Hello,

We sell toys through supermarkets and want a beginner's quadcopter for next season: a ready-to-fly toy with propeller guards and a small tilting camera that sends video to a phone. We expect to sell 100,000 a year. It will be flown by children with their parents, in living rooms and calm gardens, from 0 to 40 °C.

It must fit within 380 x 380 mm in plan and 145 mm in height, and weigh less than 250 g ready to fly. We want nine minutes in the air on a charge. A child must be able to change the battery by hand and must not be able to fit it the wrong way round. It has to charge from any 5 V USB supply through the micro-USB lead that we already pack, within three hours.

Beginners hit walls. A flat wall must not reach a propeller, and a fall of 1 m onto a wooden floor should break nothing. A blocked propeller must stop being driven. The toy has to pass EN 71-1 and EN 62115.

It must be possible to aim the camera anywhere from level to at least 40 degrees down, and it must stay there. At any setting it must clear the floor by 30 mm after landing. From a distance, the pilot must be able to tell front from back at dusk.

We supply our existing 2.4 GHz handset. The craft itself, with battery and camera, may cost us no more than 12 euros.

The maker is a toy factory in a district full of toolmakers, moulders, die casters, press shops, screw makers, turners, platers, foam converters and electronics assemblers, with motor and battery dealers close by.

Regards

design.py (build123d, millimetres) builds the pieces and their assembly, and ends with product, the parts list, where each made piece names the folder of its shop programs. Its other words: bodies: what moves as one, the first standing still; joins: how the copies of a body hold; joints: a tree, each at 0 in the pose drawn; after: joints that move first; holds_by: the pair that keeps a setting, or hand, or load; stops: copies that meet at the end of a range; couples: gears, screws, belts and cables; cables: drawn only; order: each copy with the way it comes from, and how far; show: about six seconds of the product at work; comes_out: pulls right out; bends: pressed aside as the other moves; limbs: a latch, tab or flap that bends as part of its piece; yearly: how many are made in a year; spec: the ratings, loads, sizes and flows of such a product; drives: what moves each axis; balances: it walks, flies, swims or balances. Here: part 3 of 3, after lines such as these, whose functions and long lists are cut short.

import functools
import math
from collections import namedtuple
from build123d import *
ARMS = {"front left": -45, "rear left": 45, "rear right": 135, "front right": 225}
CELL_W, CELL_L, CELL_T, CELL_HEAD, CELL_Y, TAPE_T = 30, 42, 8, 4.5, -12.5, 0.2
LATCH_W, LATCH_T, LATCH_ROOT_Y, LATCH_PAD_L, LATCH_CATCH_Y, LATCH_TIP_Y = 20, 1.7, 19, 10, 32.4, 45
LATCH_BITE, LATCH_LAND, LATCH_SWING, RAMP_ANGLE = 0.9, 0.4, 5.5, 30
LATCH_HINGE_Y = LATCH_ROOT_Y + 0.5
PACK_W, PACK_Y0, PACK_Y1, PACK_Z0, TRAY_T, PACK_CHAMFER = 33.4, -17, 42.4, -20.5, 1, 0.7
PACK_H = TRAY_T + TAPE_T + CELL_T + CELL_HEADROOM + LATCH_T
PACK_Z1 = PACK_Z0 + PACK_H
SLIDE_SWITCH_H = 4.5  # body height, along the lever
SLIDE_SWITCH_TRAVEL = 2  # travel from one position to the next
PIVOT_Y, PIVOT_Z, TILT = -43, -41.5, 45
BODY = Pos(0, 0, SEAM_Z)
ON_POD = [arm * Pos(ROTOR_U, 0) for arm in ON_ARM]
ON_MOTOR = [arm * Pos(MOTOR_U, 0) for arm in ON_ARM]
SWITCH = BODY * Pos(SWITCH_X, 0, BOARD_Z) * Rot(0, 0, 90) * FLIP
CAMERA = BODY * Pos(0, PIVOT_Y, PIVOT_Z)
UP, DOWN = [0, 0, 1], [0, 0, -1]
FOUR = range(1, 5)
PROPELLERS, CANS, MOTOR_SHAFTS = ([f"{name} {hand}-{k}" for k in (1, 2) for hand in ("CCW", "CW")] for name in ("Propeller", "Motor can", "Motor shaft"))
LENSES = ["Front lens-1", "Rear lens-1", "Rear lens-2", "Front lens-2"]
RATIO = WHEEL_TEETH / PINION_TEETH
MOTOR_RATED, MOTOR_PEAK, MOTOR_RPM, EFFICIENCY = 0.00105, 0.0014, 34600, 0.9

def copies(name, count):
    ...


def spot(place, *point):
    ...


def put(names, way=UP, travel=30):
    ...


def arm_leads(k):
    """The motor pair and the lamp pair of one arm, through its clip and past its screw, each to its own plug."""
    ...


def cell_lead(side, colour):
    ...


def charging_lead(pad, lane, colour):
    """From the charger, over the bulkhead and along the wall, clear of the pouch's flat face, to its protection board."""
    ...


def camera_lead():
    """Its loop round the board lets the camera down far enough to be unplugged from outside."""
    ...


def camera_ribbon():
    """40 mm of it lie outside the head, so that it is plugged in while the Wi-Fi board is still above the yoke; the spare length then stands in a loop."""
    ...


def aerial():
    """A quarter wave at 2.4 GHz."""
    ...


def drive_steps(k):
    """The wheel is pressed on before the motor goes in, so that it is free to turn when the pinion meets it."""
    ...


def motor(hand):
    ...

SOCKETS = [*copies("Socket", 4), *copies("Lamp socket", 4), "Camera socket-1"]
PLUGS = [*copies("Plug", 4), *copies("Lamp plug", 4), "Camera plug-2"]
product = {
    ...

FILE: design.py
    "bodies": {
        "frame": ["Lower shell-1"],
        **{f"{arm} rotor": [f"Rotor shaft-{k}", f"Gear wheel-{k}", PROPELLERS[k - 1], f"Propeller screw-{k}"] for k, arm in zip(FOUR, ARMS)},
        **{f"{arm} motor": [MOTOR_SHAFTS[k - 1], f"Pinion-{k}"] for k, arm in zip(FOUR, ARMS)},
        "camera head": ["Head front-1", "Head back-1", "Lens bezel-1", "Image sensor-1", "Sensor foam-1", *copies("Head screw", 2), *copies("Friction ring", 2)],
        "switch": ["Switch lever-1", "Switch knob-1"],
        "battery": ["Battery tray-1", "Battery lid-1", "Cell-1", "Cell tape-1", "Charger board-1", "Charging socket-1", *copies("Contact plate", 2)],
    },
    "joins": [
        *[[f"Bush-{2 * k - end}", f"Drive carrier-{k}", "press"] for k in FOUR for end in (1, 0)],
        *[[f"{a}-{k}", f"{b}-{k}", "press"] for k in FOUR for a, b in (("Gear wheel", "Rotor shaft"), ("Collar", "Drive carrier"))],
        *[[*pair, "press"] for k in FOUR for pair in ((CANS[k - 1], f"Drive carrier-{k}"), (f"Pinion-{k}", MOTOR_SHAFTS[k - 1]))],
        ["Switch knob-1", "Switch lever-1", "press"],
        *[[f"LED-{k}", LENSES[k - 1], "glue"] for k in FOUR],
        *[[f"Foot pad-{k}", f"Skid-{(k + 1) // 2}", "glue"] for k in FOUR],
        *[[name, "Main board-1", "solder"] for name in (*SOCKETS, *copies("Spring contact", 2), "Switch body-1")],
        *[[plug, socket, "press"] for plug, socket in zip(PLUGS, SOCKETS)],  # held by the detents of their housings
        ["Camera plug-1", "WiFi board-1", "press"],  # held by its detent too
        *[[name, "Camera yoke-1", "glue"] for name in copies("Pivot cap", 2)],
        ["Barometer foam-1", "Main board-1", "glue"],
        ["Sensor foam-1", "Image sensor-1", "glue"],
        ["Charging socket-1", "Charger board-1", "solder"],
        ["Battery lid-1", "Battery tray-1", "weld"],
        ["Cell tape-1", "Battery tray-1", "glue"],
        ["Cell-1", "Cell tape-1", "glue"],
    ],
    "joints": [
        *[{"name": f"{arm} rotor", "type": "hinge", "on": "frame", "moves": f"{arm} rotor", "at": spot(pod, 0, 0, 0), "axis": UP} for arm, pod in zip(ARMS, ON_POD)],
        *[{"name": f"{arm} motor", "type": "hinge", "on": "frame", "moves": f"{arm} motor", "at": spot(motor, 0, 0, 0), "axis": UP} for arm, motor in zip(ARMS, ON_MOTOR)],
        {"name": "camera tilt", "type": "hinge", "on": "frame", "moves": "camera head", "at": spot(CAMERA, 0, 0, 0), "axis": [1, 0, 0], "range": [0, TILT], "holds_by": ["Friction ring-1", "Pivot cap-1"]},
        {"name": "power", "type": "slide", "on": "frame", "moves": "switch", "at": spot(SWITCH, 0, 0, SLIDE_SWITCH_H), "axis": [0, 1, 0], "range": [0, SLIDE_SWITCH_TRAVEL]},
        {"name": "battery", "type": "slide", "on": "frame", "moves": "battery", "at": spot(BODY, 0, 0, PACK_Z0 + PACK_H / 2), "axis": [0, 1, 0], "range": [0, PACK_Y1 - PACK_Y0], "comes_out": True, "after": {"battery latch": LATCH_SWING}},
    ],
    "limbs": [{"name": "battery latch", "of": "Battery lid-1", "box": [[-LATCH_W / 2 - 0.3, LATCH_HINGE_Y, -1], [LATCH_W / 2 + 0.3, LATCH_TIP_Y + 1, 3]], "at": spot(BODY, 0, LATCH_HINGE_Y, PACK_Z1 - LATCH_T / 2), "axis": [-1, 0, 0], "range": [0, LATCH_SWING]}],
    "stops": [
        {"joint": "camera tilt", "at": 0, "between": ["Head back-1", "Camera yoke-1"]},
        {"joint": "camera tilt", "at": TILT, "between": ["Head back-1", "Camera yoke-1"]},
        {"joint": "power", "at": 0, "between": ["Switch lever-1", "Switch body-1"]},
        {"joint": "power", "at": SLIDE_SWITCH_TRAVEL, "between": ["Switch lever-1", "Switch body-1"]},
        {"joint": "battery", "at": 0, "between": ["Battery tray-1", "Lower shell-1"]},
    ],
    "couples": [{"follows": f"{arm} motor", "drive": f"{arm} rotor", "ratio": -RATIO, "between": [f"Pinion-{k}", f"Gear wheel-{k}"]} for k, arm in zip(FOUR, ARMS)],
    "drives": [
        {"joint": f"{arm} rotor", "by": [CANS[k - 1], MOTOR_SHAFTS[k - 1]], "rated": round(MOTOR_RATED * RATIO * EFFICIENCY, 4), "peak": round(MOTOR_PEAK * RATIO * EFFICIENCY, 4), "speed": round(6 * MOTOR_RPM / RATIO, -2), "brake": False}
        for k, arm in zip(FOUR, ARMS)
    ],
    "bends": [[f"Spring contact-{k}", f"Contact plate-{k}"] for k in (1, 2)],

    # Rails:
    #   VBAT, 3.7 V from the cell, 5 A hovering and 8.4 A at full throttle: cell leads, contact plates, spring contacts J6 and J7, inner planes.
    #   Charge, 4.2 V and 0.4 A from the 5 V of USB: micro-B socket, charger board in the battery's tail, 0.7 mm leads, the cell's protection board.
    #     A third lead brings the cell's thermistor, by which the charger works only from 0 to 45 C. A red lamp shows charging, a green one full.
    #   VSW, 3.7 V and 60 mA: VBAT through the slide switch SW1 to the regulator U5 and the gate of Q6.
    #   +3V0, 3.0 V and 40 mA from U5: controller U1, gyro U2, barometer U3, radio U4 with its aerial.
    # Loads:
    #   Motors, held to 2 A each: MOSFETs Q1 to Q4 with diodes D1 to D4 and shunts R15 to R18, plugs J1 to J4, 0.8 mm leads.
    #   Lamps, 15 mA each: MOSFET Q5 and a resistor each, plugs J9 to J12, 0.6 mm leads.
    #   Camera, 0.3 A: MOSFET Q6, plug J5 with the serial pair, four-core lead, plug at the Wi-Fi board; a ribbon runs on to the sensor.
    # Stop: a blocked motor would take 7 A. U1 reads each shunt in every pulse, shortens the pulses at a mean of 2 A, and stops all four motors after 0.3 s of stall.
    #   The protection board cuts the cell at 12 A. With SW1 off, resistors pull all gates low. The rotors have no brakes or encoders.
    "cables": [
        *[lead for k in range(4) for lead in arm_leads(k)],
        cell_lead(1, "red"),
        cell_lead(-1, "black"),
        charging_lead("plus", CELL_W / 2, "red"),
        charging_lead("minus", -CELL_W / 2, "black"),
        charging_lead("thermistor", 0.8 - CELL_W / 2, "yellow"),
        camera_lead(),
        camera_ribbon(),
        aerial(),
    ],
    "order": [
        *[group for k in FOUR for group in drive_steps(k)],
        {"group": "board", "steps": [
            {"put": ["Main board-1"]},
            put([*SOCKETS, "Barometer foam-1"], UP, 10),
            put(["Switch body-1", "Switch lever-1"], DOWN, 10),
            put([*copies("Spring contact", 2), "Switch knob-1"], DOWN, 10),
        ]},
        {"group": "head", "steps": [
            {"put": ["Head front-1"]},
            put("Lens bezel-1", [0, 1, 0], 20),
            put("Image sensor-1", [0, 1, 0], 20),
            put("Sensor foam-1", [0, 1, 0], 20),
            put("Head back-1", [0, 1, 0], 20),
            put(copies("Head screw", 2), [0, 1, 0], 20),
            put("Friction ring-1", [1, 0, 0], 5),
            put("Friction ring-2", [-1, 0, 0], 5),
        ]},
        {"group": "camera", "steps": [
            {"put": ["Camera yoke-1"]},
            put("@head", [0, -1, 0]),
            put("Pivot cap-1", [1, 0, 0], 10),
            put("Pivot cap-2", [-1, 0, 0], 10),
            put("WiFi board-1"),
            put("Camera base-1", UP, 15),
            put([*copies("Yoke screw", 2), "Camera plug-1"], UP, 15),
        ]},
        {"group": "charger", "steps": [{"put": ["Charger board-1"]}, put("Charging socket-1", UP, 5)]},
        {"group": "battery", "steps": [
            {"put": ["Battery tray-1"]},
            put("@charger", UP, 14),
            put(["Cell tape-1", *copies("Contact plate", 2)], UP, 14),
            put("Cell-1", UP, 14),
            put("Battery lid-1", UP, 12),
        ]},
        *[{"group": f"skid {k}", "steps": [{"put": [f"Skid-{k}"]}, put([f"Foot pad-{2 * k - 1}", f"Foot pad-{2 * k}"], DOWN, 5)]} for k in (1, 2)],
        {"put": ["Lower shell-1"]},
        *[put(f"@{group} {k}") for group in ("lamp", "drive") for k in FOUR],
        put("Bay roof-1"),
        put("@board", UP, 35),
        put(copies("Board screw", 4)),
        put("@camera", DOWN, 10),
        put(copies("Camera screw", 4), DOWN, 30),
        put(PLUGS, UP, 10),
        put("Upper shell-1", UP, 45),
        put([*copies("Pod screw", 8), *copies("Arm screw", 4)], DOWN),
        put(copies("Guard", 4)),
        put([*copies("Guard screw", 4), *copies("Collar", 4)]),
        put(PROPELLERS, UP, 15),
        put(copies("Propeller screw", 4), UP, 15),
        *[put(f"@skid {k}", DOWN, 10) for k in (1, 2)],
        put(copies("Skid screw", 4), DOWN, 10),
        put("@battery", [0, 1, 0], 60),
    ],
    "show": [
        {"move": {"power": SLIDE_SWITCH_TRAVEL}, "seconds": 0.4},
        {"light": True, "seconds": 0.4},
        {"move": {f"{arm} rotor": 720 * (-1) ** k for k, arm in enumerate(ARMS)}, "seconds": 1.4},
        {"move": {**{f"{arm} rotor": 2520 * (-1) ** k for k, arm in enumerate(ARMS)}, "camera tilt": TILT}, "seconds": 2, "steady": True},
        {"move": {**{f"{arm} rotor": 4320 * (-1) ** k for k, arm in enumerate(ARMS)}, "camera tilt": 0}, "seconds": 2, "steady": True},
    ],
    "spec": {"size": [340, 340, None], "grams": 158, "volts": 3.7, "watts": 18.5, "run_hours": 0.15},
}
